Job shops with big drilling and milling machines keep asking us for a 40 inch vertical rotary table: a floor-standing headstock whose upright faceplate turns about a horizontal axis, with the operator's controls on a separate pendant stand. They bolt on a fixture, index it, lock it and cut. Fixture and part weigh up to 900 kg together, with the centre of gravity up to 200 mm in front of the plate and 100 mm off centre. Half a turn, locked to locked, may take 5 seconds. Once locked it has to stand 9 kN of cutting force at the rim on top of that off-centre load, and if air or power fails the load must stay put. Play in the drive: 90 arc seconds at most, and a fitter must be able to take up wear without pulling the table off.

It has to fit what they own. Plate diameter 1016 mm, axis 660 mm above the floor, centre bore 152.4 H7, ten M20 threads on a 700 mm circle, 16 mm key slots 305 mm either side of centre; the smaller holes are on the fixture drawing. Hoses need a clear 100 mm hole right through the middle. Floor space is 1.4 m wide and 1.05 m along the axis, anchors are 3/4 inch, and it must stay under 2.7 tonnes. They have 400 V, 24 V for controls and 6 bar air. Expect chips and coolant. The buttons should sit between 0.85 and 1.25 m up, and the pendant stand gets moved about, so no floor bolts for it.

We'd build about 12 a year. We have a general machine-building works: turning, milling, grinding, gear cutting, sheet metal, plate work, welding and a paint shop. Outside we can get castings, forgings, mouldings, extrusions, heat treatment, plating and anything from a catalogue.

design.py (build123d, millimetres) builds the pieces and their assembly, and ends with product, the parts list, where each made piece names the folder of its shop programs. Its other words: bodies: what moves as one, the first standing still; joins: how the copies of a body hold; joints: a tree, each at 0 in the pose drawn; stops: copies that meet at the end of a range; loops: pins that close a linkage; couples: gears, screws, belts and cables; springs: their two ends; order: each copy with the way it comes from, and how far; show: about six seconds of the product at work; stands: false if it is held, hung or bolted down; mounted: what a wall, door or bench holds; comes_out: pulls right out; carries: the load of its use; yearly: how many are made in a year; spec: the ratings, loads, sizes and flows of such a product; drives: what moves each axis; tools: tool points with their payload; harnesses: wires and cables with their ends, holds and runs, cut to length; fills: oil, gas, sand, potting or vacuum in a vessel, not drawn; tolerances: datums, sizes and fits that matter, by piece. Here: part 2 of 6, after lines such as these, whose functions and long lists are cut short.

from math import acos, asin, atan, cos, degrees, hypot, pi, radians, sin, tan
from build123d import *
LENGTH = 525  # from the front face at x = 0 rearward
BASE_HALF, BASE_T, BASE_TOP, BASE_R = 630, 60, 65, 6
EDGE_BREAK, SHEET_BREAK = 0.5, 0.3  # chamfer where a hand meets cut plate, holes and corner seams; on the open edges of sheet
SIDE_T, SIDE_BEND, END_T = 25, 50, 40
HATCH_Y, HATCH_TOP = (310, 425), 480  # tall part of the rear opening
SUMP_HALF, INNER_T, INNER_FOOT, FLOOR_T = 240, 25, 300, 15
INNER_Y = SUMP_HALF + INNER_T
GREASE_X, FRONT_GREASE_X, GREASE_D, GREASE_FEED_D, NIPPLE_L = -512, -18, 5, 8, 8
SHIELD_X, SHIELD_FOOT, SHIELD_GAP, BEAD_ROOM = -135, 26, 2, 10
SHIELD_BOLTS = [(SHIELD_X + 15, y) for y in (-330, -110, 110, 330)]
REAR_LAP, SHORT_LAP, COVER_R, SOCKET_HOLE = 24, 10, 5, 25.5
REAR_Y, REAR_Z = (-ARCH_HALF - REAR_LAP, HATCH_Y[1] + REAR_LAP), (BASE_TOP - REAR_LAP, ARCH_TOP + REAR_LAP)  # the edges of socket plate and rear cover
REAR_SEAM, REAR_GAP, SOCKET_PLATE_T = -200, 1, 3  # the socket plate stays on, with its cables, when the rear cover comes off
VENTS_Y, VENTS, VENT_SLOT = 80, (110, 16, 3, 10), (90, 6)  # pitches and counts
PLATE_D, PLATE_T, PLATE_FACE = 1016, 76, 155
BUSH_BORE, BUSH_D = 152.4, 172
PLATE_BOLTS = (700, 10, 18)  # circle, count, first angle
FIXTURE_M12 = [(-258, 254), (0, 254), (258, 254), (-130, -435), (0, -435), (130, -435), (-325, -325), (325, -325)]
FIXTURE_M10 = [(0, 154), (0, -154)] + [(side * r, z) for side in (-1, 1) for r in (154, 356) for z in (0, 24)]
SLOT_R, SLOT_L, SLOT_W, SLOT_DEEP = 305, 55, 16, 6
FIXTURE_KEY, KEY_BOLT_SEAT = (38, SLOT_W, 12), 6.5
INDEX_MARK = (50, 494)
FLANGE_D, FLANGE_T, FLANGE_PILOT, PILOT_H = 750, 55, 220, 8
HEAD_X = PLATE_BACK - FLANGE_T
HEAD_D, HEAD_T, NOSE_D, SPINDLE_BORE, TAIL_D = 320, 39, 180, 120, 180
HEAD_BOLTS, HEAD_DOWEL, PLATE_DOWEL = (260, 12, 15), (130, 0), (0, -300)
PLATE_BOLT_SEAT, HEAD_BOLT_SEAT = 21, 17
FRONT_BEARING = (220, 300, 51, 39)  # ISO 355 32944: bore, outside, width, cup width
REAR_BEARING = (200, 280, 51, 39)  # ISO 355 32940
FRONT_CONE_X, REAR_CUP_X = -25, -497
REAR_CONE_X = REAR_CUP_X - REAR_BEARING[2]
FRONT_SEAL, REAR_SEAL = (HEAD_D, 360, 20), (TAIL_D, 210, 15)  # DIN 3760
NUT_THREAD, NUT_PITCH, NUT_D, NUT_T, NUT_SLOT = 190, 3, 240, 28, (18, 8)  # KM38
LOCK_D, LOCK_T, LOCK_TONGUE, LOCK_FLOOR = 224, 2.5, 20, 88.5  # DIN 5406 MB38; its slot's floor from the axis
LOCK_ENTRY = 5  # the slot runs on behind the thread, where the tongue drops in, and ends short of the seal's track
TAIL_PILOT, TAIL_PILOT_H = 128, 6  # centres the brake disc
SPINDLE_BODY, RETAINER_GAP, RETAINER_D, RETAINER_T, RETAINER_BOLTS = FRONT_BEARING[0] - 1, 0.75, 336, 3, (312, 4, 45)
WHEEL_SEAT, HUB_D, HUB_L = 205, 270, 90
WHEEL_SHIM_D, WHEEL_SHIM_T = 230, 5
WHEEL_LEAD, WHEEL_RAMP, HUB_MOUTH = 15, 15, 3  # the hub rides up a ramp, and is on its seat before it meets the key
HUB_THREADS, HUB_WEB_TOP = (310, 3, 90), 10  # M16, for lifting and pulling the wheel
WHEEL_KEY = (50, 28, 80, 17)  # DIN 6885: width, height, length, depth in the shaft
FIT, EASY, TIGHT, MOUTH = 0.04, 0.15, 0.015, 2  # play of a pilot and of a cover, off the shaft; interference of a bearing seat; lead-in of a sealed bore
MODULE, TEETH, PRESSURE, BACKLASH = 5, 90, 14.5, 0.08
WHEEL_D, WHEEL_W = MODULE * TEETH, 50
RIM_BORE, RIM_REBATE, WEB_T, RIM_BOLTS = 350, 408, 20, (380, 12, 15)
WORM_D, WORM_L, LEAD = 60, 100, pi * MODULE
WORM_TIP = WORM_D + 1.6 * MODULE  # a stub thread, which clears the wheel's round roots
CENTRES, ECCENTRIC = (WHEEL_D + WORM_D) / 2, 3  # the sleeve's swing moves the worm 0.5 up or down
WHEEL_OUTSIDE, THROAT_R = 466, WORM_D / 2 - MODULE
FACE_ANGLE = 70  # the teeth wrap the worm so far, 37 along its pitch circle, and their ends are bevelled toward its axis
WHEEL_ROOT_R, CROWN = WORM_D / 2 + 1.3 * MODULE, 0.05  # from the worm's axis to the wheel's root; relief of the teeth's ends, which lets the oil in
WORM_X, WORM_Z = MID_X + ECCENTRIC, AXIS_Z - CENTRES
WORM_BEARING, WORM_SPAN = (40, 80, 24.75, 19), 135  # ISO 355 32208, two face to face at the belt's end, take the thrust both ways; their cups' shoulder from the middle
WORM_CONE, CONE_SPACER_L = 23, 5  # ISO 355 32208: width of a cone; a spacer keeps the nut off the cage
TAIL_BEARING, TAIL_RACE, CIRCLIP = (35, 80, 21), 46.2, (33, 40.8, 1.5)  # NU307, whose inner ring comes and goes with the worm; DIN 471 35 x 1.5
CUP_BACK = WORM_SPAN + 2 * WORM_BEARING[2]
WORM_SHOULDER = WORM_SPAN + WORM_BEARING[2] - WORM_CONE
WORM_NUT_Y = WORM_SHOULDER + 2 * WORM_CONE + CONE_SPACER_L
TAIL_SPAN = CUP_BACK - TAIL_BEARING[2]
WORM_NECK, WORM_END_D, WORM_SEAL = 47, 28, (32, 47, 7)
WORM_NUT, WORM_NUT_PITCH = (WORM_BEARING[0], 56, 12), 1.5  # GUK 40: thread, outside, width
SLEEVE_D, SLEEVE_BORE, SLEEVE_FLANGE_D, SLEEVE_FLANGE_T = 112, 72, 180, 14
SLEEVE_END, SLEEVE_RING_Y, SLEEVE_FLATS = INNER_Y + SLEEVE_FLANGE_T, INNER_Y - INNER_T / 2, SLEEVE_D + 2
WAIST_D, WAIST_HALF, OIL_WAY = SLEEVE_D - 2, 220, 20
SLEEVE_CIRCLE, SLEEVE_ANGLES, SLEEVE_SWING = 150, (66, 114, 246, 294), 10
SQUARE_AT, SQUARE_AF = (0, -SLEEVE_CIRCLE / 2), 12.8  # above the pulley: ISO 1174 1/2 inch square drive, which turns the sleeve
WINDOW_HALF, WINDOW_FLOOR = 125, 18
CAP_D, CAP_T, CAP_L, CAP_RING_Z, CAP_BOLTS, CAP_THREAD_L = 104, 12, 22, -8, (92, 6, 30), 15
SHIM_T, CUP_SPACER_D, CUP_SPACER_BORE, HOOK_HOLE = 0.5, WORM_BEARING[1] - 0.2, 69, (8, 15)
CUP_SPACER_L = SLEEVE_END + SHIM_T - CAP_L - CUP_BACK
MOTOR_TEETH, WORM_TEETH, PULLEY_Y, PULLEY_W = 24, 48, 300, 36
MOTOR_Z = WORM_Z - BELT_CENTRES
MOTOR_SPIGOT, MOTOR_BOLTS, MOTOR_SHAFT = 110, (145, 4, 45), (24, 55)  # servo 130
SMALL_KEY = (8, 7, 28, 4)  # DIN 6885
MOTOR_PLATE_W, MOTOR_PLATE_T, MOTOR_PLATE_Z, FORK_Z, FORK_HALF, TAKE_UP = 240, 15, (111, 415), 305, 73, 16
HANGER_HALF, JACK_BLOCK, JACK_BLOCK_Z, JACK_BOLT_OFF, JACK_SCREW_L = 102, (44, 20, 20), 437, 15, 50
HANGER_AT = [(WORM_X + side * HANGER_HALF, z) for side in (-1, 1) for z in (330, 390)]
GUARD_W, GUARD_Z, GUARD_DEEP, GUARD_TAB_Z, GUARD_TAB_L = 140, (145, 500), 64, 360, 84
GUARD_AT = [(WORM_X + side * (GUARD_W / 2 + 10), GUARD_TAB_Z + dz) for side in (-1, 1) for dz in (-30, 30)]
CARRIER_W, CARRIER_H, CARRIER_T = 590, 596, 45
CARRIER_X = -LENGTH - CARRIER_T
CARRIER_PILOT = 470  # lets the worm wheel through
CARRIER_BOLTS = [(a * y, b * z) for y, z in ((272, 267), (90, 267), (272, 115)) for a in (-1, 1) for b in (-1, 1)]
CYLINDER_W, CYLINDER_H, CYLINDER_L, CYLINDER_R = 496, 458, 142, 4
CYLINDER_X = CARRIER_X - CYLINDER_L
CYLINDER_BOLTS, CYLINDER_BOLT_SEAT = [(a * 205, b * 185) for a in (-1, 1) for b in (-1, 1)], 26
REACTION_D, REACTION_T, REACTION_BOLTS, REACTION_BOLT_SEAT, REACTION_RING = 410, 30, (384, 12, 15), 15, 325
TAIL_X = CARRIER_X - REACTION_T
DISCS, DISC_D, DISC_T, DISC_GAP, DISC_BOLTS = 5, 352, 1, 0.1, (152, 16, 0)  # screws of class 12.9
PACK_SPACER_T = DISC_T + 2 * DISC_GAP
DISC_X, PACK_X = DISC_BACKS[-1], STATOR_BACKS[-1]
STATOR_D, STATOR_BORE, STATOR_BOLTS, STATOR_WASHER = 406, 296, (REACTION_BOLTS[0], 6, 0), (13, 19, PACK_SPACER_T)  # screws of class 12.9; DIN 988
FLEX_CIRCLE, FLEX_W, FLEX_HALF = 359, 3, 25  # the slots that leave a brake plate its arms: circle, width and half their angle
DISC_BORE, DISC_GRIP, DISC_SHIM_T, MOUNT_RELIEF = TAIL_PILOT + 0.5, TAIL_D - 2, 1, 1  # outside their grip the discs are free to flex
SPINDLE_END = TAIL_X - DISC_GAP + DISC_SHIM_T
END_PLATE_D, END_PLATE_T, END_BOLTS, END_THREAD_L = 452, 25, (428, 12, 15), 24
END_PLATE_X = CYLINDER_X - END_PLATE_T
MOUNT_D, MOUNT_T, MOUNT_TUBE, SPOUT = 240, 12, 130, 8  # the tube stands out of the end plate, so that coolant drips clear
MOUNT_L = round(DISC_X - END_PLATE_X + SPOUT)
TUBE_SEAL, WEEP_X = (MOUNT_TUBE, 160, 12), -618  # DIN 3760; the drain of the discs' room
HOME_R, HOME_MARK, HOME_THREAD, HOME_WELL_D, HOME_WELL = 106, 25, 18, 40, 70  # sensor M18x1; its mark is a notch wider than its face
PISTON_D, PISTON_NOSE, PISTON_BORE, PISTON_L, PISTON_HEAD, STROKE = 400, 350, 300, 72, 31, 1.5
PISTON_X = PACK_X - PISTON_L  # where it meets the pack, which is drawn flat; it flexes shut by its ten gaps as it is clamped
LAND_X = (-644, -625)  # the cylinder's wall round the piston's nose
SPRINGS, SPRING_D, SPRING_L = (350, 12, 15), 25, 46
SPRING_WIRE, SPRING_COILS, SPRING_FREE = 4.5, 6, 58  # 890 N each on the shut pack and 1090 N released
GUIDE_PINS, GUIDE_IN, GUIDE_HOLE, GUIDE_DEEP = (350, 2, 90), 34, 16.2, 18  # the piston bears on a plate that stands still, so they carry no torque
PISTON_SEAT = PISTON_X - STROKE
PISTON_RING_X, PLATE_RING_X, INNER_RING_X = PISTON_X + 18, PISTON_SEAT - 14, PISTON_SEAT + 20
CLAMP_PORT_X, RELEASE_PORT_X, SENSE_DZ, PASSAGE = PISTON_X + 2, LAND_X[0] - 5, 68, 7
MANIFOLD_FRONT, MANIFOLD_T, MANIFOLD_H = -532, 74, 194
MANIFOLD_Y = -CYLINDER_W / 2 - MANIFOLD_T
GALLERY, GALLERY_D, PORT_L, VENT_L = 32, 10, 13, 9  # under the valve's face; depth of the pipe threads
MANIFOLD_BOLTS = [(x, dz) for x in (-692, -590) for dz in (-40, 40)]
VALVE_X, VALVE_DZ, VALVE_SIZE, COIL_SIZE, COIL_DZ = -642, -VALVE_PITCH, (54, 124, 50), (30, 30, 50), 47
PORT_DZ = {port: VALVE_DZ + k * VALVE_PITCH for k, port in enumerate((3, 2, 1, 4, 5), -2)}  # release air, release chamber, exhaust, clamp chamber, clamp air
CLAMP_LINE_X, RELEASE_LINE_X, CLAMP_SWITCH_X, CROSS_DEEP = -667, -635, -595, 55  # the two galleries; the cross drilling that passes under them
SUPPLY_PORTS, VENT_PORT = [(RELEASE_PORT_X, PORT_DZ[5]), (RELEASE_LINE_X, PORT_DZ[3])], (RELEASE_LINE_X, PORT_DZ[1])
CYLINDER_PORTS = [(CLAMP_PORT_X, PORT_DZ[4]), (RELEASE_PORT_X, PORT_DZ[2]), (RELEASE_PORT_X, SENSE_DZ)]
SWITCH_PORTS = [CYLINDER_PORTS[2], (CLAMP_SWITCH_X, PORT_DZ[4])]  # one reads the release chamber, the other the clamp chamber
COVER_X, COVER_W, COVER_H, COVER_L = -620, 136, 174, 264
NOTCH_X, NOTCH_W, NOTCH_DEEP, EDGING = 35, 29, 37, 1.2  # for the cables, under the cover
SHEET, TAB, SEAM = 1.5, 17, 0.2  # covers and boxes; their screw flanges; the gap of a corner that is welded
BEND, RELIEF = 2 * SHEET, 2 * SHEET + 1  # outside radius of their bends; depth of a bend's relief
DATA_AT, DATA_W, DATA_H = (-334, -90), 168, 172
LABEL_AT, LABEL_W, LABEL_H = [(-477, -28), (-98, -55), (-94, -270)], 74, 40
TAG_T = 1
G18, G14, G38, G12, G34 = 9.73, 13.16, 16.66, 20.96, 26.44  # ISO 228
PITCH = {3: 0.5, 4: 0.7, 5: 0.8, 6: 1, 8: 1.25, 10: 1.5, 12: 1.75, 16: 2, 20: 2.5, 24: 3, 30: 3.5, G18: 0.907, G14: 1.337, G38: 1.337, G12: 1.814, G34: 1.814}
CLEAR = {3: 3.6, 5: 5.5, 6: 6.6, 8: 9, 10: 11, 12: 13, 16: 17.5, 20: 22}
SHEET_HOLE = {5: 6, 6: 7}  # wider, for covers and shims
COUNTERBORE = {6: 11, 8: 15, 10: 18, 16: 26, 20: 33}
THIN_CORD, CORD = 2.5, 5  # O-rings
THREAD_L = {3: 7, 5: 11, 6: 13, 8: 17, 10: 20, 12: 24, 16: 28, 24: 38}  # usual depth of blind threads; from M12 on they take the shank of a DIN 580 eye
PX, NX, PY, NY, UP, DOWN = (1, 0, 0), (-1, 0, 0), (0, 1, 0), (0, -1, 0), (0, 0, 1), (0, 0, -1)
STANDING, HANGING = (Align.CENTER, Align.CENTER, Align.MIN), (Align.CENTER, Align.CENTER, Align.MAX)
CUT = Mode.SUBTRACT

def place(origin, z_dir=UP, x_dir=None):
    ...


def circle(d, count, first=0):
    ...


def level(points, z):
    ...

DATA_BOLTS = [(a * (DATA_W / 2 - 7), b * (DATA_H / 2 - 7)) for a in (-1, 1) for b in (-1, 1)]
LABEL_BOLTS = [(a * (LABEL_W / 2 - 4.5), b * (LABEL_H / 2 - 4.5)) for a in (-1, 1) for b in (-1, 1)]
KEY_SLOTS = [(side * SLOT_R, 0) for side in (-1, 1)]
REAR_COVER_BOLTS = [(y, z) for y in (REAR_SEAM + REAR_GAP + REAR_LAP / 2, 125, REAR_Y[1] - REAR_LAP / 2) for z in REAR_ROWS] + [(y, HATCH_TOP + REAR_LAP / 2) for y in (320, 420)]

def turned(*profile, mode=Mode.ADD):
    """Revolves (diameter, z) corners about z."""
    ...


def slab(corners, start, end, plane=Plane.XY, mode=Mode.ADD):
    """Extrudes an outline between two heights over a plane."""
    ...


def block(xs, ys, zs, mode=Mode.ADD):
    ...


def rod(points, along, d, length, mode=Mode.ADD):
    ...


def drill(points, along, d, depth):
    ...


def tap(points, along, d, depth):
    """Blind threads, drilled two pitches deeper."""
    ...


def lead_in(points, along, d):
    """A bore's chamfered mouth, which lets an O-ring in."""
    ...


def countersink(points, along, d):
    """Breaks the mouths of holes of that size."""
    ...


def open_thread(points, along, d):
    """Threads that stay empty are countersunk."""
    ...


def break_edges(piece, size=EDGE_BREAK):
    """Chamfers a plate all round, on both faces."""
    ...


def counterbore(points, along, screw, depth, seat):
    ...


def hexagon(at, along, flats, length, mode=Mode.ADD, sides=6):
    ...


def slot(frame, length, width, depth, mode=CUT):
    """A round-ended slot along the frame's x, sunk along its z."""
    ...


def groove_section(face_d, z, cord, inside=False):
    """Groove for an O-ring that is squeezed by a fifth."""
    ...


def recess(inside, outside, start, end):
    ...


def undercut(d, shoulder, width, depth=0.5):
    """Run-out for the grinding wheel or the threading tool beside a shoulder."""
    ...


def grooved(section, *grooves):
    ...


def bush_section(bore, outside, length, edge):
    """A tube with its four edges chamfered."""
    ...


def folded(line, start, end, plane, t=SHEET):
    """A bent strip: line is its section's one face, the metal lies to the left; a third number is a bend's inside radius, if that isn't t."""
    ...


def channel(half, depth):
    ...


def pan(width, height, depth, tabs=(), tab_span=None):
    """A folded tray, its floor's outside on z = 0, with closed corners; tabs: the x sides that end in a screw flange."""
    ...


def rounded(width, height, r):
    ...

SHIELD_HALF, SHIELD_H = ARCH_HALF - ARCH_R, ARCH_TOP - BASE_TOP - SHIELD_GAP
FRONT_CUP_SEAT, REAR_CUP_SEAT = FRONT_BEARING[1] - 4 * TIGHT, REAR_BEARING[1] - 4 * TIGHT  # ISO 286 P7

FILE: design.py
def make_rear_cover():
    near, step, far = REAR_SEAM + REAR_GAP, HATCH_Y[0] - SHORT_LAP, REAR_Y[1]
    foot, shoulder, top = *REAR_Z, HATCH_TOP + REAR_LAP
    with BuildPart() as piece:
        slab([(*corner, COVER_R) for corner in ((near, foot), (far, foot), (far, top), (step, top), (step, shoulder), (near, shoulder))], -SHEET, 0)
        with BuildSketch() as vents:  # air for the motor
            with Locations((VENTS_Y, MOTOR_Z)), GridLocations(*VENTS):
                SlotOverall(*VENT_SLOT)
        extrude(vents.sketch, -SHEET, mode=CUT)
        break_edges(piece, SHEET_BREAK)
        drill(level(REAR_COVER_BOLTS, 0), DOWN, SHEET_HOLE[6], SHEET)
    return piece.part


def make_motor_shield():  # closes the motor bay behind the arch against chips, coolant and hands; its back on z = 0
    with BuildPart() as piece:
        folded(channel(SHIELD_HALF, -SHIELD_X - END_T), -SHIELD_H, -RELIEF, Plane.XZ)
        folded([(0, SHIELD_FOOT), (0, 0), (SHIELD_H, 0)], RELIEF - SHIELD_HALF, SHIELD_HALF - RELIEF, Plane.YZ)
        for side in (-1, 1):  # round the inner walls
            block((side * (SUMP_HALF - BEAD_ROOM), side * (INNER_Y + SHIELD_GAP)), (INNER_FOOT - BASE_TOP - SHIELD_GAP, SHIELD_H), (0, SHEET), CUT)
        drill([(y, 0, x - SHIELD_X) for x, y in SHIELD_BOLTS], PY, SHEET_HOLE[6], SHEET)
    return piece.part


def make_data_plate():
    with BuildPart() as piece:
        slab(rounded(DATA_W, DATA_H, 3), 0, TAG_T)
        chamfer(piece.edges().group_by(Axis.Z)[-1], SHEET_BREAK)
        drill(level(DATA_BOLTS, 0), UP, CLEAR[3], TAG_T)
    return piece.part


def make_label_plate():
    with BuildPart() as piece:
        slab(rounded(LABEL_W, LABEL_H, 4), 0, TAG_T)
        drill(level(LABEL_BOLTS, 0), UP, CLEAR[3], TAG_T)
    return piece.part


# ================================================================ faceplate and spindle
DOWEL_D, DOWEL_IN, HEAD_THREAD_L, RIM_EYE_L, MARK = 16, 25, 25, 40, (10, 3)
RIM_PLUG_L = 35  # it goes tight in the run-out of the lifting thread as it comes flush
NOSE_FIT, FLANGE_FIT, WHEEL_FIT, RIM_FIT = NOSE_D - FIT, FLANGE_PILOT - FIT, WHEEL_SEAT - FIT, RIM_BORE + 6 * TIGHT  # the bronze rim is shrunk on
FRONT_SEAT, REAR_SEAT = FRONT_BEARING[0] + 2 * TIGHT, REAR_BEARING[0] + TIGHT
FRONT_SEAT_END, WHEEL_SHOULDER = FRONT_CONE_X - FRONT_BEARING[2] - 4, WORM_X + HUB_L / 2 + WHEEL_SHIM_T
WHEEL_SEAT_END = WORM_X - HUB_L / 2 - WHEEL_LEAD
NUT_X = (REAR_CONE_X + 5, REAR_CONE_X - NUT_T - 3)
HUB_KEYWAY = WHEEL_SEAT / 2 + 11.4  # DIN 6885
PLATE_SECTION = [(BUSH_D, PLATE_T), (PLATE_D - 3, PLATE_T), (PLATE_D, PLATE_T - 1.5), (PLATE_D, 1.5), (PLATE_D - 3, 0), (FLANGE_PILOT, 0), (FLANGE_PILOT, PILOT_H + 1), (BUSH_D, PILOT_H + 1)]
FLANGE_SECTION = [(NOSE_D, 0), (FLANGE_D - 4, 0), (FLANGE_D, 2), (FLANGE_D, FLANGE_T), (FLANGE_FIT, FLANGE_T), (FLANGE_FIT, FLANGE_T + PILOT_H - 1), (FLANGE_FIT - 2, FLANGE_T + PILOT_H),
                  (SPINDLE_BORE, FLANGE_T + PILOT_H), (SPINDLE_BORE, PILOT_H + 1), (NOSE_D, PILOT_H + 1)]
SPINDLE_SECTION = [(SPINDLE_BORE, HEAD_X + PILOT_H), (NOSE_FIT - 2, HEAD_X + PILOT_H), (NOSE_FIT, HEAD_X + PILOT_H - 1), (NOSE_FIT, HEAD_X), (HEAD_D, HEAD_X), (HEAD_D, HEAD_X - HEAD_T + 3), (HEAD_D - 3, HEAD_X - HEAD_T),
                   (FRONT_BEARING[0] + 26, HEAD_X - HEAD_T), (FRONT_BEARING[0] + 26, FRONT_CONE_X), (FRONT_SEAT, FRONT_CONE_X), (FRONT_SEAT, FRONT_SEAT_END), (SPINDLE_BODY, FRONT_SEAT_END - 2),
                   (SPINDLE_BODY, WHEEL_SHOULDER), (WHEEL_FIT, WHEEL_SHOULDER), (WHEEL_FIT, WHEEL_SEAT_END), (REAR_SEAT, WHEEL_SEAT_END - WHEEL_RAMP), (REAR_SEAT, NUT_X[0] + 1), (REAR_BEARING[0] - 2, NUT_X[0]),
                   (NUT_THREAD, NUT_X[0]), (NUT_THREAD, NUT_X[1] + 2), (NUT_THREAD - 4, NUT_X[1]), (TAIL_D, NUT_X[1]), (TAIL_D, SPINDLE_END + 3), (DISC_GRIP, SPINDLE_END),
                   (TAIL_PILOT, SPINDLE_END), (TAIL_PILOT, TAIL_X + TAIL_PILOT_H), (SPINDLE_BORE, TAIL_X + TAIL_PILOT_H)]
SPINDLE_UNDERCUTS = [undercut(FRONT_BEARING[0], FRONT_CONE_X, -4), undercut(WHEEL_SEAT, WHEEL_SHOULDER, -3), undercut(NUT_THREAD, NUT_X[0], -2 * NUT_PITCH, 2.2), undercut(TAIL_D, NUT_X[1], -3)]
LOCK_SLOT = [(x, side * (LOCK_TONGUE / 2 + 0.5), 4) for x, side in ((NUT_X[1] - LOCK_ENTRY, -1), (NUT_X[0], -1), (NUT_X[0], 1), (NUT_X[1] - LOCK_ENTRY, 1))]
BUSH_L, BUSH_SEAT = PLATE_T - PILOT_H - 1, BUSH_D + 0.08
BUSH_SECTION = [(BUSH_BORE + 8, 0), (BUSH_SEAT, 0), (BUSH_SEAT, 3 - BUSH_L), (BUSH_D - 2, -BUSH_L), (BUSH_BORE, -BUSH_L), (BUSH_BORE, -4)]
SPACER_L, SPACER_BORE = WORM_X - HUB_L / 2 - REAR_CUP_X, REAR_BEARING[0] + 0.3
SPACER_MOUTH, SPACER_STEP = WHEEL_SEAT + 0.5, SPACER_L - WHEEL_LEAD - WHEEL_RAMP  # clears the wheel's seat
SPACER_SECTION = bush_section(SPACER_BORE, SPINDLE_BODY, SPACER_L, 1)[:5] + [(SPACER_MOUTH + 1, SPACER_L), (SPACER_MOUTH, SPACER_L - 0.5), (SPACER_MOUTH, SPACER_STEP), (SPACER_BORE, SPACER_STEP - 3), (SPACER_BORE, 1)]
HUB_SECTION = [(WHEEL_SEAT, -HUB_L / 2), (HUB_D, -HUB_L / 2), (HUB_D, -WHEEL_W / 2), (RIM_REBATE - 1, -WHEEL_W / 2), (RIM_REBATE - 1, WEB_T - WHEEL_W / 2), (RIM_FIT, WEB_T - WHEEL_W / 2), (RIM_FIT, HUB_WEB_TOP - 1),
               (RIM_FIT - 2, HUB_WEB_TOP), (HUB_D, HUB_WEB_TOP), (HUB_D, HUB_L / 2), (WHEEL_SEAT + HUB_MOUTH, HUB_L / 2), (WHEEL_SEAT, HUB_L / 2 - HUB_MOUTH)]
CREST_HALF, BEVEL_D = (CENTRES - WHEEL_OUTSIDE / 2) * tan(radians(FACE_ANGLE / 2)), 2 * CENTRES - WHEEL_W / tan(radians(FACE_ANGLE / 2))
RIM_SECTION = [(BEVEL_D, -WHEEL_W / 2), (WHEEL_OUTSIDE, -CREST_HALF), (WHEEL_OUTSIDE, CREST_HALF), (BEVEL_D, WHEEL_W / 2),
               (RIM_BORE, WHEEL_W / 2), (RIM_BORE, WEB_T - WHEEL_W / 2), (RIM_REBATE, WEB_T - WHEEL_W / 2), (RIM_REBATE, -WHEEL_W / 2)]


def make_faceplate():
    with BuildPart() as piece:
        turned(*PLATE_SECTION)
        drill(level(circle(*PLATE_BOLTS), 0), UP, 20, PLATE_T)
        tap(level(FIXTURE_M12, PLATE_T), DOWN, 12, THREAD_L[12])
        tap(level(FIXTURE_M10, PLATE_T), DOWN, 10, THREAD_L[10])
        for at in KEY_SLOTS:
            slot(place((*at, PLATE_T), DOWN), SLOT_L, SLOT_W, SLOT_DEEP)
        tap(level(KEY_SLOTS, PLATE_T - SLOT_DEEP), DOWN, 6, THREAD_L[6])
        drill([(*INDEX_MARK, PLATE_T)], DOWN, *MARK)
        for places, d in ((circle(*PLATE_BOLTS), 20), (FIXTURE_M12, 12), (FIXTURE_M10, 10)):
            countersink(level(places, PLATE_T), DOWN, d)
        tap([(0, PLATE_D / 2, PLATE_T / 2)], NY, 24, RIM_EYE_L)  # lifting eye
        drill([(*PLATE_DOWEL, 0)], UP, DOWEL_D, DOWEL_IN)
    return piece.part


def make_fixture_key():  # stands proud of the face, and squares the fixture
    with BuildPart() as piece:
        Box(*FIXTURE_KEY, align=HANGING)
        counterbore([(0, 0, 0)], DOWN, 6, FIXTURE_KEY[2], KEY_BOLT_SEAT)
    return piece.part


def make_centre_bush():  # pressing it in closes its bore, which is honed to size afterwards
    with BuildPart() as piece:
        turned(*BUSH_SECTION)
    return piece.part


def make_table_flange():
    with BuildPart() as piece:
        turned(*FLANGE_SECTION)
        counterbore(level(circle(*PLATE_BOLTS), 0), UP, 20, FLANGE_T, PLATE_BOLT_SEAT)
        counterbore(level(circle(*HEAD_BOLTS), FLANGE_T), DOWN, 16, FLANGE_T, HEAD_BOLT_SEAT)
        drill(level([HEAD_DOWEL, PLATE_DOWEL], 0), UP, DOWEL_D, FLANGE_T)  # reamed together with spindle and faceplate
        tap([(FLANGE_D / 2, 0, FLANGE_T / 2)], NX, 16, THREAD_L[16])  # lifting eye
    return piece.part


def make_spindle():  # z is the machine's x
    with BuildPart() as piece:
        grooved(SPINDLE_SECTION, *SPINDLE_UNDERCUTS)
        slab(LOCK_SLOT, LOCK_FLOOR, NUT_THREAD, Plane.ZX, CUT)
        slot(place((0, WHEEL_SEAT / 2 - WHEEL_KEY[3], WORM_X), PY, UP), WHEEL_KEY[2], WHEEL_KEY[0], WHEEL_KEY[1])
        tap(level(circle(*HEAD_BOLTS), HEAD_X), DOWN, 16, HEAD_THREAD_L)
        drill([(*HEAD_DOWEL, HEAD_X)], DOWN, DOWEL_D, DOWEL_IN)
        tap(level(circle(*DISC_BOLTS), SPINDLE_END), UP, 12, THREAD_L[12])
    return piece.part


def make_wheel_shim():  # ground at assembly to the thickness that centres the wheel's throat over the worm
    with BuildPart() as piece:
        Cylinder(WHEEL_SHIM_D / 2, WHEEL_SHIM_T, align=STANDING)
        Hole(SPACER_MOUTH / 2)
    return piece.part


def make_bearing_spacer():  # ground to length for the preload
    with BuildPart() as piece:
        turned(*SPACER_SECTION)
    return piece.part


def make_grease_retainer():  # its narrow gap keeps a bearing's grease in and the gear oil out
    with BuildPart() as piece:
        Cylinder(RETAINER_D / 2, RETAINER_T, align=STANDING)
        Hole(SPINDLE_BODY / 2 + RETAINER_GAP)
        drill(level(circle(*RETAINER_BOLTS), 0), UP, SHEET_HOLE[6], RETAINER_T)
    return piece.part


def make_wheel_hub():
    with BuildPart() as piece:
        turned(*HUB_SECTION)
        block((-WHEEL_KEY[0] / 2, WHEEL_KEY[0] / 2), (0, HUB_KEYWAY), (-HUB_L / 2, HUB_L / 2), CUT)
        drill(level(circle(*RIM_BOLTS), -WHEEL_W / 2), UP, CLEAR[12], WEB_T)
        drill(level(circle(*HUB_THREADS), -WHEEL_W / 2), UP, 16, WHEEL_W / 2 + HUB_WEB_TOP)
    return piece.part


def wheel_flank(z, height, side):
    """The point of a tooth gap's flank that touches the worm's thread, z beside the worm's axis and so high over it."""
    r = hypot(z, height)
    along = MODULE / 2 * atan(z / height) + side * (LEAD / 2 - worm_gap(2 * r) + BACKLASH / 2 + CROWN * (2 * z / WHEEL_W) ** 2)
    slope = MODULE / 2 * z / r**2 + side * tan(radians(PRESSURE)) * height / r
    touch = (height - WORM_D / 2) / slope  # where the thread's normal runs through the pitch point
    return Vector(touch, height - CENTRES, z).rotate(Axis.Z, degrees(2 * (along - touch) / WHEEL_D))


def tooth_gap(z):
    """Section of the gap that points down."""
    inmost, outmost = (WORM_TIP**2 / 4 - z**2) ** 0.5, CENTRES - WHEEL_OUTSIDE / 2
    left, right = ([wheel_flank(z, height, side) for height in (inmost, (inmost + outmost) / 2, outmost)] for side in (-1, 1))
    root = Vector((left[0].X + right[0].X) / 2, (WHEEL_ROOT_R**2 - z**2) ** 0.5 - CENTRES, z)
    return Face(Wire([Edge.make_three_point_arc(*left[::-1]), Edge.make_three_point_arc(left[0], root, right[0]), Edge.make_three_point_arc(*right), Edge.make_line(right[-1], left[-1])]))


def make_worm_wheel():  # throated: its teeth wrap the worm and bear on it along a line
    with BuildPart() as gap:
        loft([tooth_gap((WHEEL_ROOT_R * sin(radians(FACE_ANGLE / 2)) + 1) * k / 3) for k in range(-3, 4)])
    with BuildPart() as piece:
        turned(*RIM_SECTION)
        Torus(CENTRES, THROAT_R, mode=CUT)
        drill(level(circle(*RIM_BOLTS), WHEEL_W / 2), DOWN, 12, WHEEL_W - WEB_T)
        with PolarLocations(0, TEETH, 180 / TEETH):
            add(gap.part, clean=False, mode=CUT)
    return piece.part


# ================================================================ worm drive
WORM_ROOT, JOURNAL, PULLEY_SEAT = WORM_D - 2.4 * MODULE, WORM_BEARING[0] + TIGHT, WORM_END_D - FIT / 2
JOURNAL_END, WORM_END, WORM_RUN_OUT, WORM_PHASE = CUP_BACK - 3, PULLEY_Y + PULLEY_W, 7, -90
TAIL_JOURNAL, WORM_TAIL, THREAD_RELIEF = TAIL_BEARING[0] + TIGHT, 191, (3, 1.15)  # the relief's width and depth
WORM_THREAD_Z, WORM_RELIEF = (CUP_BACK, WORM_NUT_Y + WORM_NUT[2] + 2.5), undercut(WORM_NUT[0], JOURNAL_END, *THREAD_RELIEF)
CIRCLIP_GROOVE = recess(CIRCLIP[0], TAIL_BEARING[0] + 1, -CUP_BACK, -CUP_BACK - CIRCLIP[2] - 0.1)  # DIN 471
CENTRE_D = 6.7  # DIN 332, 60 degrees
CENTRE_DEEP = CENTRE_D / 2 / tan(radians(30))
WORM_SECTION = [(0, CENTRE_DEEP - WORM_TAIL), (CENTRE_D, -WORM_TAIL), (TAIL_JOURNAL - 2, -WORM_TAIL), (TAIL_JOURNAL, 1 - WORM_TAIL), (TAIL_JOURNAL, -TAIL_SPAN), (WORM_NECK, -TAIL_SPAN), (WORM_NECK, -WORM_L / 2),
                (WORM_TIP, WORM_RUN_OUT - WORM_L / 2), (WORM_TIP, WORM_L / 2 - WORM_RUN_OUT), (WORM_NECK, WORM_L / 2), (WORM_NECK, WORM_SHOULDER), (JOURNAL, WORM_SHOULDER), (JOURNAL, JOURNAL_END + 1),
                (WORM_NUT[0], JOURNAL_END + 2), (WORM_NUT[0], WORM_THREAD_Z[1] - 1), (WORM_SEAL[0], WORM_THREAD_Z[1] + 3),
                (WORM_SEAL[0], PULLEY_Y - 2), (WORM_SEAL[0] - 1, PULLEY_Y), (PULLEY_SEAT, PULLEY_Y), (PULLEY_SEAT, WORM_END - 1), (PULLEY_SEAT - 2, WORM_END), (CENTRE_D, WORM_END), (0, WORM_END - CENTRE_DEEP)]
UNDERCUT_R, UNDERCUT_W, UNDERCUT_DEEP = 1, 3, 0.3  # DIN 509 E
WORM_UNDERCUTS = [[(d - 2 * UNDERCUT_DEEP, z, UNDERCUT_R), (d + 3, z), (d + 3, z + side * UNDERCUT_W), (d - 2 * UNDERCUT_DEEP, z + side * UNDERCUT_W, UNDERCUT_R)]
                  for d, z, side in ((TAIL_BEARING[0], -TAIL_SPAN, -1), (WORM_BEARING[0], WORM_SHOULDER, 1), (WORM_END_D, PULLEY_Y, 1))]
SLEEVE_FIT, CAP_FIT, SEAL_FLOOR = SLEEVE_D - FIT, WORM_BEARING[1] - EASY, WORM_SEAL[2] + 1 - CAP_L
SLEEVE_SECTION = [(0, -SLEEVE_END), (SLEEVE_FIT - 2, -SLEEVE_END), (SLEEVE_FIT, 3 - SLEEVE_END), (SLEEVE_FIT, INNER_Y), (SLEEVE_FLANGE_D, INNER_Y), (SLEEVE_FLANGE_D, SLEEVE_END - 1), (SLEEVE_FLANGE_D - 2, SLEEVE_END), (0, SLEEVE_END)]
SLEEVE_WAIST = [(SLEEVE_D + 2, -WAIST_HALF - 8), (WAIST_D, -WAIST_HALF), (WAIST_D, WAIST_HALF), (SLEEVE_D + 2, WAIST_HALF + 8)]
SLEEVE_SEATS = [(-SLEEVE_END, -TAIL_SPAN), (WORM_SPAN, SLEEVE_END)]
SLEEVE_GROOVES, SLEEVE_UNDERCUT = [groove_section(SLEEVE_D, side * SLEEVE_RING_Y, THIN_CORD) for side in (-1, 1)], undercut(SLEEVE_D, INNER_Y, -5)
CAP_OUTSIDE = [(CAP_D - 2, CAP_T), (CAP_D, CAP_T - 1), (CAP_D, 0), (CAP_FIT, 0), (CAP_FIT, 2 - CAP_L), (CAP_FIT - 1.5, -CAP_L)]
CAP_GROOVE = groove_section(WORM_BEARING[1], CAP_RING_Z, THIN_CORD)
BLIND_CAP_SECTION = CAP_OUTSIDE + [(0, -CAP_L), (0, CAP_T)]
SEAL_CAP_SECTION = CAP_OUTSIDE + [(WORM_SEAL[1] + 1, -CAP_L), (WORM_SEAL[1], 1 - CAP_L), (WORM_SEAL[1], SEAL_FLOOR), (WORM_SEAL[0] + 2, SEAL_FLOOR), (WORM_SEAL[0] + 2, CAP_T)]
CUP_SPACER_SECTION = bush_section(CUP_SPACER_BORE, CUP_SPACER_D, CUP_SPACER_L, 0.5)
CONE_SPACER_SECTION = recess(WORM_BEARING[0] + 0.2, WORM_NECK, 0, CONE_SPACER_L)
MOTOR_PLATE_SIDE = [(MOTOR_PLATE_W / 2, MOTOR_PLATE_Z[0], 15), (MOTOR_PLATE_W / 2, MOTOR_PLATE_Z[1], 8), (FORK_HALF, MOTOR_PLATE_Z[1], 8), (FORK_HALF, FORK_Z, 12)]
MOTOR_PLATE_OUTLINE = [(side * x, MOTOR_Z - z, r) for side in (1, -1) for x, z, r in MOTOR_PLATE_SIDE[::side]]
HANGER_SLOTS, GUARD_THREADS = ([(x - WORM_X, MOTOR_Z - z) for x, z in places] for places in (HANGER_AT, GUARD_AT))


def worm_gap(d):
    """Half the width of the worm's groove at that diameter."""
    return LEAD / 4 + (d - WORM_D) / 2 * tan(radians(PRESSURE))


def make_worm():  # one start, right hand; nitrided, so that its flanks stay as true as they are cut, and polished
    with BuildPart() as groove:
        with BuildLine():
            Helix(LEAD, LEAD, WORM_D / 2)
        with BuildSketch(Plane.XZ):
            Polygon(*[(d / 2, side * worm_gap(d)) for side in (-1, 1) for d in (WORM_ROOT, WORM_TIP + 2)[::-side]], align=None)
        sweep(is_frenet=True)
    with BuildPart() as piece:
        grooved(WORM_SECTION, WORM_RELIEF, CIRCLIP_GROOVE, *WORM_UNDERCUTS)
        for turn in range(-4, 4):
            with Locations(Location((0, 0, turn * LEAD), (0, 0, WORM_PHASE))):
                add(groove.part, mode=CUT)
        slot(place((0, WORM_END_D / 2 - SMALL_KEY[3], PULLEY_Y + PULLEY_W / 2), PY, UP), SMALL_KEY[2], SMALL_KEY[0], SMALL_KEY[1])
    return piece.part


def cap_threads(side):
    return [(x + ECCENTRIC, y, side * SLEEVE_END) for x, y in circle(*CAP_BOLTS)]


def make_eccentric_sleeve():  # cast iron; turning it in its slots sets the backlash
    with BuildPart() as piece:
        grooved(SLEEVE_SECTION, SLEEVE_WAIST, SLEEVE_UNDERCUT, *SLEEVE_GROOVES)
        drill([(ECCENTRIC, 0, -SLEEVE_END)], UP, SLEEVE_BORE, 2 * SLEEVE_END)
        for start, end in SLEEVE_SEATS:
            drill([(ECCENTRIC, 0, start)], UP, WORM_BEARING[1], end - start)
        hexagon((*SQUARE_AT, INNER_Y), UP, SQUARE_AF, SLEEVE_FLANGE_T, CUT, sides=4)
        block((-SLEEVE_D, SLEEVE_D), (-SLEEVE_D, -WINDOW_FLOOR), (-WINDOW_HALF, WINDOW_HALF), CUT)
        drill([(ECCENTRIC, 0, 0)], PY, OIL_WAY, SLEEVE_D)
        for side in (-1, 1):
            lead_in([(ECCENTRIC, 0, side * SLEEVE_END)], (0, 0, -side), WORM_BEARING[1])
            block((side * SLEEVE_FLATS / 2, side * SLEEVE_D), (-SLEEVE_D, SLEEVE_D), (INNER_Y, SLEEVE_END), CUT)
            tap(cap_threads(side), (0, 0, -side), 6, CAP_THREAD_L)
        with BuildSketch(Plane.XY.offset(INNER_Y)):
            for angle in SLEEVE_ANGLES:
                SlotArc(Edge.make_circle(SLEEVE_CIRCLE / 2, start_angle=angle - SLEEVE_SWING, end_angle=angle + SLEEVE_SWING), CLEAR[10])
        extrude(amount=SLEEVE_FLANGE_T, dir=UP, mode=CUT)
    return piece.part


def make_cone_spacer():  # the worm's nut clamps both cones against its shoulder through it
    with BuildPart() as piece:
        turned(*CONE_SPACER_SECTION)
    return piece.part


def make_cup_spacer():  # a cap holds its bearing against the sleeve's shoulder through it
    with BuildPart() as piece:
        turned(*CUP_SPACER_SECTION)
        drill([(0, -CUP_SPACER_D / 2, CUP_SPACER_L - HOOK_HOLE[1])], PY, HOOK_HOLE[0], CUP_SPACER_D)  # for the puller's hooks
    return piece.part


def make_cap_shim():  # chosen at assembly: it preloads the tapered pair, or just grips the tail bearing
    with BuildPart() as piece:
        Cylinder(CAP_D / 2, SHIM_T, align=STANDING)
        Hole(WORM_BEARING[1] / 2 + 0.5)
        drill(level(circle(*CAP_BOLTS), 0), UP, SHEET_HOLE[6], SHIM_T)
    return piece.part


def make_blind_cap():
    with BuildPart() as piece:
        grooved(BLIND_CAP_SECTION, CAP_GROOVE)
        drill(level(circle(*CAP_BOLTS), 0), UP, CLEAR[6], CAP_T)
    return piece.part


def make_seal_cap():
    with BuildPart() as piece:
        grooved(SEAL_CAP_SECTION, CAP_GROOVE)
        drill(level(circle(*CAP_BOLTS), 0), UP, CLEAR[6], CAP_T)
    return piece.part


def make_motor_plate():  # about the motor's axis, y down; its slots take up the belt
    with BuildPart() as piece:
        slab(MOTOR_PLATE_OUTLINE, 0, MOTOR_PLATE_T)
        drill([(0, 0, 0)], UP, MOTOR_SPIGOT, MOTOR_PLATE_T)  # servo 130 input
        for places, d in ((circle(*MOTOR_BOLTS), 8), (GUARD_THREADS, 5)):
            drill(level(places, 0), UP, d, MOTOR_PLATE_T)
        for at in HANGER_SLOTS:
            slot(place((*at, 0), UP, PY), TAKE_UP + CLEAR[10], CLEAR[10], MOTOR_PLATE_T)
    return piece.part


def make_belt_jack_block():  # its screw pushes the motor plate down
    with BuildPart() as piece:
        Box(*JACK_BLOCK, align=HANGING)
        drill([(side * JACK_BOLT_OFF, 0, 0) for side in (-1, 1)], DOWN, CLEAR[6], JACK_BLOCK[2])
        drill([(0, -JACK_BLOCK[1] / 2, -JACK_BLOCK[2] / 2)], PY, 8, JACK_BLOCK[1])
    return piece.part

def make_belt_guard():
    middle = sum(GUARD_Z) / 2
    with BuildPart() as piece:
        pan(GUARD_W, GUARD_Z[1] - GUARD_Z[0], GUARD_DEEP, (-1, 1), [GUARD_TAB_Z - middle + side * GUARD_TAB_L / 2 for side in (-1, 1)])
        drill([(x - WORM_X, z - middle, GUARD_DEEP) for x, z in GUARD_AT], DOWN, SHEET_HOLE[5], SHEET)
    return piece.part


# ================================================================ rear carrier and clamp
CARRIER_RING_X, CARRIER_R = -LENGTH + 28, 12
CARRIER_GROOVE = groove_section(CARRIER_PILOT, CARRIER_RING_X - CARRIER_X, CORD)
CARRIER_FIT, CARRIER_DEEP, CARRIER_CUP, CARRIER_SHOULDER = CARRIER_PILOT - 2 * FIT, CARRIER_T + END_T, REAR_CUP_X - CARRIER_X, REAR_BEARING[1] - 22
CARRIER_GREASE_R, CARRIER_GREASE_Z, GREASE_SLOT = REAR_BEARING[1] / 2 + 10, GREASE_X - CARRIER_X, (22, 8, 9)
CARRIER_EYES = [(y, CARRIER_H / 2, 16) for y in (-245, 245)]
CARRIER_SPIGOT = [(CARRIER_FIT, CARRIER_T), (CARRIER_FIT, CARRIER_DEEP - 2), (CARRIER_FIT - 2, CARRIER_DEEP)]
CARRIER_BORE = [(CARRIER_SHOULDER, CARRIER_DEEP), (CARRIER_SHOULDER, CARRIER_CUP), (REAR_CUP_SEAT, CARRIER_CUP), (REAR_CUP_SEAT, 1), (REAR_CUP_SEAT + 1, 0)]
REACTION_FIT, REACTION_PILOT, REACTION_TOP, NUT_ROOM, DISC_RELIEF = REACTION_D - 2 * FIT, REAR_CUP_SEAT - 2 * FIT, REACTION_T + 6, (NUT_D + 16, 20), (PISTON_BORE - 4, 2)
REACTION_SECTION = [(REACTION_FIT - 2, 0), (REACTION_FIT, 1), (REACTION_FIT, REACTION_T), (REACTION_PILOT, REACTION_T), (REACTION_PILOT, REACTION_TOP - 1), (REACTION_PILOT - 2, REACTION_TOP),
                    (NUT_ROOM[0], REACTION_TOP), NUT_ROOM, (TAIL_D + 22, NUT_ROOM[1]), (TAIL_D + 22, DISC_RELIEF[1] + REAR_SEAL[2]), (REAR_SEAL[1], DISC_RELIEF[1] + REAR_SEAL[2]),
                    (REAR_SEAL[1], DISC_RELIEF[1] + MOUTH), (REAR_SEAL[1] + MOUTH, DISC_RELIEF[1]), DISC_RELIEF, (DISC_RELIEF[0], 0)]
REACTION_GROOVE = recess(REACTION_RING - 1.5, REACTION_RING + 2 * CORD + 1.5, REACTION_T - 0.8 * CORD, REACTION_T + 1)
MOUNT_FIT, MOUNT_TOP = TAIL_PILOT - EASY, round(TAIL_X + TAIL_PILOT_H - 1 - DISC_X)
HOME_NOTCH, HOME_NOTCH_L = (0, -MOUNT_D / 2, 0), MOUNT_D - 2 * HOME_R + HOME_MARK
MOUNT_SECTION = [(SPINDLE_BORE, MOUNT_TOP), (MOUNT_FIT - 2, MOUNT_TOP), (MOUNT_FIT, MOUNT_TOP - 1), (MOUNT_FIT, 0), (DISC_GRIP, 0), (DISC_GRIP + 2 * MOUNT_RELIEF, -MOUNT_RELIEF),
                 (MOUNT_D - 2, -MOUNT_RELIEF), (MOUNT_D, -MOUNT_RELIEF - 1), (MOUNT_D, -MOUNT_T), (MOUNT_TUBE, -MOUNT_T),
                 (MOUNT_TUBE, 2 - MOUNT_L), (MOUNT_TUBE - 2, -MOUNT_L), (SPINDLE_BORE + 2, -MOUNT_L), (SPINDLE_BORE, 1 - MOUNT_L)]
LAND, CLAMP_PORT, PORT_RELIEF, PORT_DEEP = [x - CYLINDER_X for x in LAND_X], CLAMP_PORT_X - CYLINDER_X, PISTON_D + 3, 66  # the bore is relieved where O-rings pass the ports
CYLINDER_BORE = [(PORT_RELIEF, 0), (PISTON_D, 4), (PISTON_D, CLAMP_PORT - 8), (PORT_RELIEF, CLAMP_PORT - 5), (PORT_RELIEF, CLAMP_PORT + 5), (PISTON_D, CLAMP_PORT + 8), (PISTON_D, LAND[0] - 13), (PORT_RELIEF, LAND[0] - 10),
                 (PORT_RELIEF, LAND[0]), (PISTON_NOSE + 2, LAND[0]), (PISTON_NOSE, LAND[0] + 2), (PISTON_NOSE, LAND[1]), (REACTION_D, LAND[1]), (REACTION_D, CYLINDER_L - 1), (REACTION_D + 2, CYLINDER_L)]
CYLINDER_GROOVE = groove_section(PISTON_NOSE, sum(LAND) / 2, CORD, inside=True)
CYLINDER_INLETS, CYLINDER_THREADS = ([(-CYLINDER_W / 2, dz, x - CYLINDER_X) for x, dz in places] for places in (CYLINDER_PORTS, MANIFOLD_BOLTS))
CYLINDER_EYE, WEEP, WEEP_L = (0, CYLINDER_H / 2, sum(LAND) / 2), (0, -CYLINDER_H / 2, WEEP_X - CYLINDER_X), (CYLINDER_H - REACTION_D) / 2 + 3
HEAD_FIT, NOSE_RUN, GLAND_RUN = (d - EASY for d in (PISTON_D, PISTON_NOSE, PISTON_BORE))
PISTON_SECTION = [(PISTON_BORE + 3, 0), (HEAD_FIT - 8, 0), (HEAD_FIT, 6), (HEAD_FIT, PISTON_HEAD - 1), (HEAD_FIT - 2, PISTON_HEAD), (NOSE_RUN, PISTON_HEAD), (NOSE_RUN, PISTON_L - 4), (NOSE_RUN - 3, PISTON_L),
                  (PISTON_BORE, PISTON_L), (PISTON_BORE, 4)]
PISTON_GROOVES = [groove_section(PISTON_D, PISTON_RING_X - PISTON_X, CORD), undercut(PISTON_NOSE, PISTON_HEAD, 3)]
SPRING_HOLE, SPRING_SEAT = SPRING_D + 1, SPRING_L - STROKE
END_FACE, END_FIT = PISTON_SEAT - END_PLATE_X, PISTON_D - EASY
END_PLATE_L, END_BORE = END_FACE + 35, MOUNT_TUBE + 3
END_PLATE_SECTION = [(END_BORE, TUBE_SEAL[2]), (TUBE_SEAL[1], TUBE_SEAL[2]), (TUBE_SEAL[1], MOUTH), (TUBE_SEAL[1] + MOUTH, 0), (END_PLATE_D - 3, 0), (END_PLATE_D, 1.5), (END_PLATE_D, END_PLATE_T),
                     (END_FIT, END_PLATE_T), (END_FIT, END_FACE - 2), (END_FIT - 2, END_FACE), (GLAND_RUN, END_FACE), (GLAND_RUN, END_PLATE_L - 3), (GLAND_RUN - 2, END_PLATE_L), (END_BORE, END_PLATE_L)]
END_PLATE_GROOVES = [groove_section(PISTON_D, PLATE_RING_X - END_PLATE_X, CORD), groove_section(PISTON_BORE, INNER_RING_X - END_PLATE_X, CORD)]


def make_bearing_carrier():
    with BuildPart() as piece:
        slab(rounded(CARRIER_W, CARRIER_H, CARRIER_R), 0, CARRIER_T)
        break_edges(piece)
        grooved([(0, CARRIER_T), *CARRIER_SPIGOT, (0, CARRIER_DEEP)], CARRIER_GROOVE)
        turned((0, CARRIER_DEEP), *CARRIER_BORE, (0, 0), mode=CUT)
        drill(level(CARRIER_BOLTS, 0), UP, CLEAR[16], CARRIER_T)
        tap(level(CYLINDER_BOLTS, 0), UP, 16, THREAD_L[16])
        tap(level(circle(*REACTION_BOLTS), 0), UP, 10, THREAD_L[10])
        tap(level(circle(*RETAINER_BOLTS), CARRIER_DEEP), DOWN, 6, THREAD_L[6])
        drill([(0, CARRIER_PILOT / 2, CARRIER_GREASE_Z)], NY, GREASE_FEED_D, CARRIER_PILOT / 2 - CARRIER_GREASE_R + GREASE_D)  # grease way to the rear bearing
        drill([(0, CARRIER_GREASE_R, 0)], UP, GREASE_D, CARRIER_GREASE_Z + GREASE_D)
        slot(place((0, CARRIER_GREASE_R - (GREASE_SLOT[0] - GREASE_SLOT[1]) / 2, 0), UP, PY), *GREASE_SLOT)
        open_thread(CARRIER_EYES, NY, 12)  # lifting eyes
    return piece.part


def make_reaction_ring():
    with BuildPart() as piece:
        grooved(REACTION_SECTION, REACTION_GROOVE)
        counterbore(level(circle(*REACTION_BOLTS), 0), UP, 10, REACTION_T, REACTION_BOLT_SEAT)
        drill(level(circle(*STATOR_BOLTS), 0), UP, 12, REACTION_T)  # these threads also jack it off its pilot
    return piece.part


def make_brake_disc():
    with BuildPart() as piece:
        Cylinder(DISC_D / 2, DISC_T, align=STANDING)
        Hole(DISC_BORE / 2)
        drill(level(circle(*DISC_BOLTS), 0), UP, CLEAR[12], DISC_T)
    return piece.part


def make_brake_plate():  # bolted fast by its rim, whose arms give along the axis and have no play round it
    _, count, first = STATOR_BOLTS
    with BuildPart() as piece:
        Cylinder(STATOR_D / 2, DISC_T, align=STANDING)
        Hole(STATOR_BORE / 2)
        drill(level(circle(*STATOR_BOLTS), 0), UP, CLEAR[12], DISC_T)
        with BuildSketch():
            for angle in range(first, first + 360, 360 // count):
                SlotArc(Edge.make_circle(FLEX_CIRCLE / 2, start_angle=angle - FLEX_HALF, end_angle=angle + FLEX_HALF), FLEX_W)
        extrude(amount=DISC_T, dir=UP, mode=CUT)
    return piece.part


def grip_ring(thickness):
    rod([(0, 0, 0)], UP, DISC_GRIP, thickness)
    drill([(0, 0, 0)], UP, DISC_BORE, thickness)
    drill(level(circle(*DISC_BOLTS), 0), UP, CLEAR[12], thickness)


def make_disc_spacer():
    with BuildPart() as piece:
        grip_ring(PACK_SPACER_T)
    return piece.part


def make_disc_shim():  # chosen at assembly so that the released discs run midway between the plates
    with BuildPart() as piece:
        grip_ring(DISC_SHIM_T)
    return piece.part


def make_disc_mounting_ring():  # its tube carries the spindle's bore out to the rear
    with BuildPart() as piece:
        turned(*MOUNT_SECTION)
        drill(level(circle(*DISC_BOLTS), 0), DOWN, CLEAR[12], MOUNT_T)
        slot(place(HOME_NOTCH, DOWN, PY), HOME_NOTCH_L, HOME_MARK, MOUNT_T)
    return piece.part


def make_clamp_cylinder():
    with BuildPart() as piece:
        slab(rounded(CYLINDER_W, CYLINDER_H, CYLINDER_R), 0, CYLINDER_L)
        break_edges(piece)
        turned((0, 0), *CYLINDER_BORE, (0, CYLINDER_L), mode=CUT)
        turned(*CYLINDER_GROOVE, mode=CUT)
        counterbore(level(CYLINDER_BOLTS, 0), UP, 16, CYLINDER_L, CYLINDER_BOLT_SEAT)
        countersink(level(CYLINDER_BOLTS, 0), UP, COUNTERBORE[16])
        drill(CYLINDER_INLETS, PX, PASSAGE, PORT_DEEP)
        drill([WEEP], PY, PASSAGE, WEEP_L)
        tap(level(circle(*END_BOLTS), 0), UP, 10, END_THREAD_L)
        tap(CYLINDER_THREADS, PX, 8, THREAD_L[8])
        open_thread([CYLINDER_EYE], NY, 12)
    return piece.part


def make_clamp_piston():
    with BuildPart() as piece:
        grooved(PISTON_SECTION, *PISTON_GROOVES)
        drill(level(circle(*GUIDE_PINS), 0), UP, GUIDE_HOLE, GUIDE_DEEP)
    return piece.part


def make_clamp_spring():
    with BuildPart() as piece:
        Cylinder(SPRING_D / 2, SPRING_L, align=STANDING)
        Hole(SPRING_D / 2 - SPRING_WIRE)
    return piece.part


def make_clamp_end_plate():
    with BuildPart() as piece:
        grooved(END_PLATE_SECTION, *END_PLATE_GROOVES)
        drill(level(circle(*END_BOLTS), 0), UP, CLEAR[10], END_PLATE_T)
        drill(level(circle(*SPRINGS), END_FACE), DOWN, SPRING_HOLE, SPRING_SEAT)
        drill(level(circle(*GUIDE_PINS), END_FACE), DOWN, DOWEL_D, GUIDE_IN)
        drill([(0, -HOME_R, 0)], UP, HOME_THREAD, END_PLATE_L)
        drill([(0, -HOME_R, 0)], UP, HOME_WELL_D, HOME_WELL)
        countersink([(0, -HOME_R, 0)], UP, HOME_WELL_D)
        open_thread([(0, HOME_R, 0)], UP, 12)  # lifting eye
    return piece.part


# ================================================================ air
MANIFOLD_STEP = (CARRIER_X - 1, MANIFOLD_Y + CARRIER_W / 2 + 1)  # clears the carrier's edge
SUPPLY_MOUTHS, VENT_MOUTH = [(x, -MANIFOLD_H / 2, -GALLERY) for x in (CLAMP_LINE_X, RELEASE_LINE_X)], (VENT_PORT[0], MANIFOLD_H / 2, -GALLERY)
COVER_NOTCH = place((NOTCH_X, COVER_H / 2, COVER_L), NY, UP)
COVER_SEAMS = [((-COVER_W / 2, 0, EDGE_BREAK), (-1, 0, -1)),  # the chamfers of its welded corners: a point on each, and the way it faces
               *[((-COVER_W / 2, side * (COVER_H / 2 - EDGE_BREAK), 0), out) for side in (-1, 1) for out in ((-1, side, 0), (0, side, -1))]]
OVERRUN, G18_CORE = 4, round(G18 - PITCH[G18], 1)  # a drilling goes so far past the last hole that it meets
GALLERIES = [(mouth, MANIFOLD_H / 2 + dz + OVERRUN) for mouth, (_, dz) in zip(SUPPLY_MOUTHS, SUPPLY_PORTS)]  # mouth and depth
VENT_DEEP = MANIFOLD_H / 2 - VENT_PORT[1] + OVERRUN
CROSS_MOUTHS = [(CYLINDER_X, PORT_DZ[5], -GALLERY), (CYLINDER_X, PORT_DZ[4], -CROSS_DEEP)]  # plugged: from the gallery to port 5, and from port 4 to chamber and switch
CROSS_WAYS = [(mouth, x - CYLINDER_X + OVERRUN) for mouth, x in zip(CROSS_MOUTHS, (RELEASE_PORT_X, CLAMP_SWITCH_X))]
FACE_WAYS = [([*SUPPLY_PORTS, VENT_PORT], GALLERY), ([(RELEASE_PORT_X, PORT_DZ[4]), SWITCH_PORTS[1]], CROSS_DEEP), (CYLINDER_PORTS[1:], MANIFOLD_T + 1)]  # places and depth
VALVE_SLOTS = [(VALVE_X, dz, 0) for dz in PORT_DZ.values()]
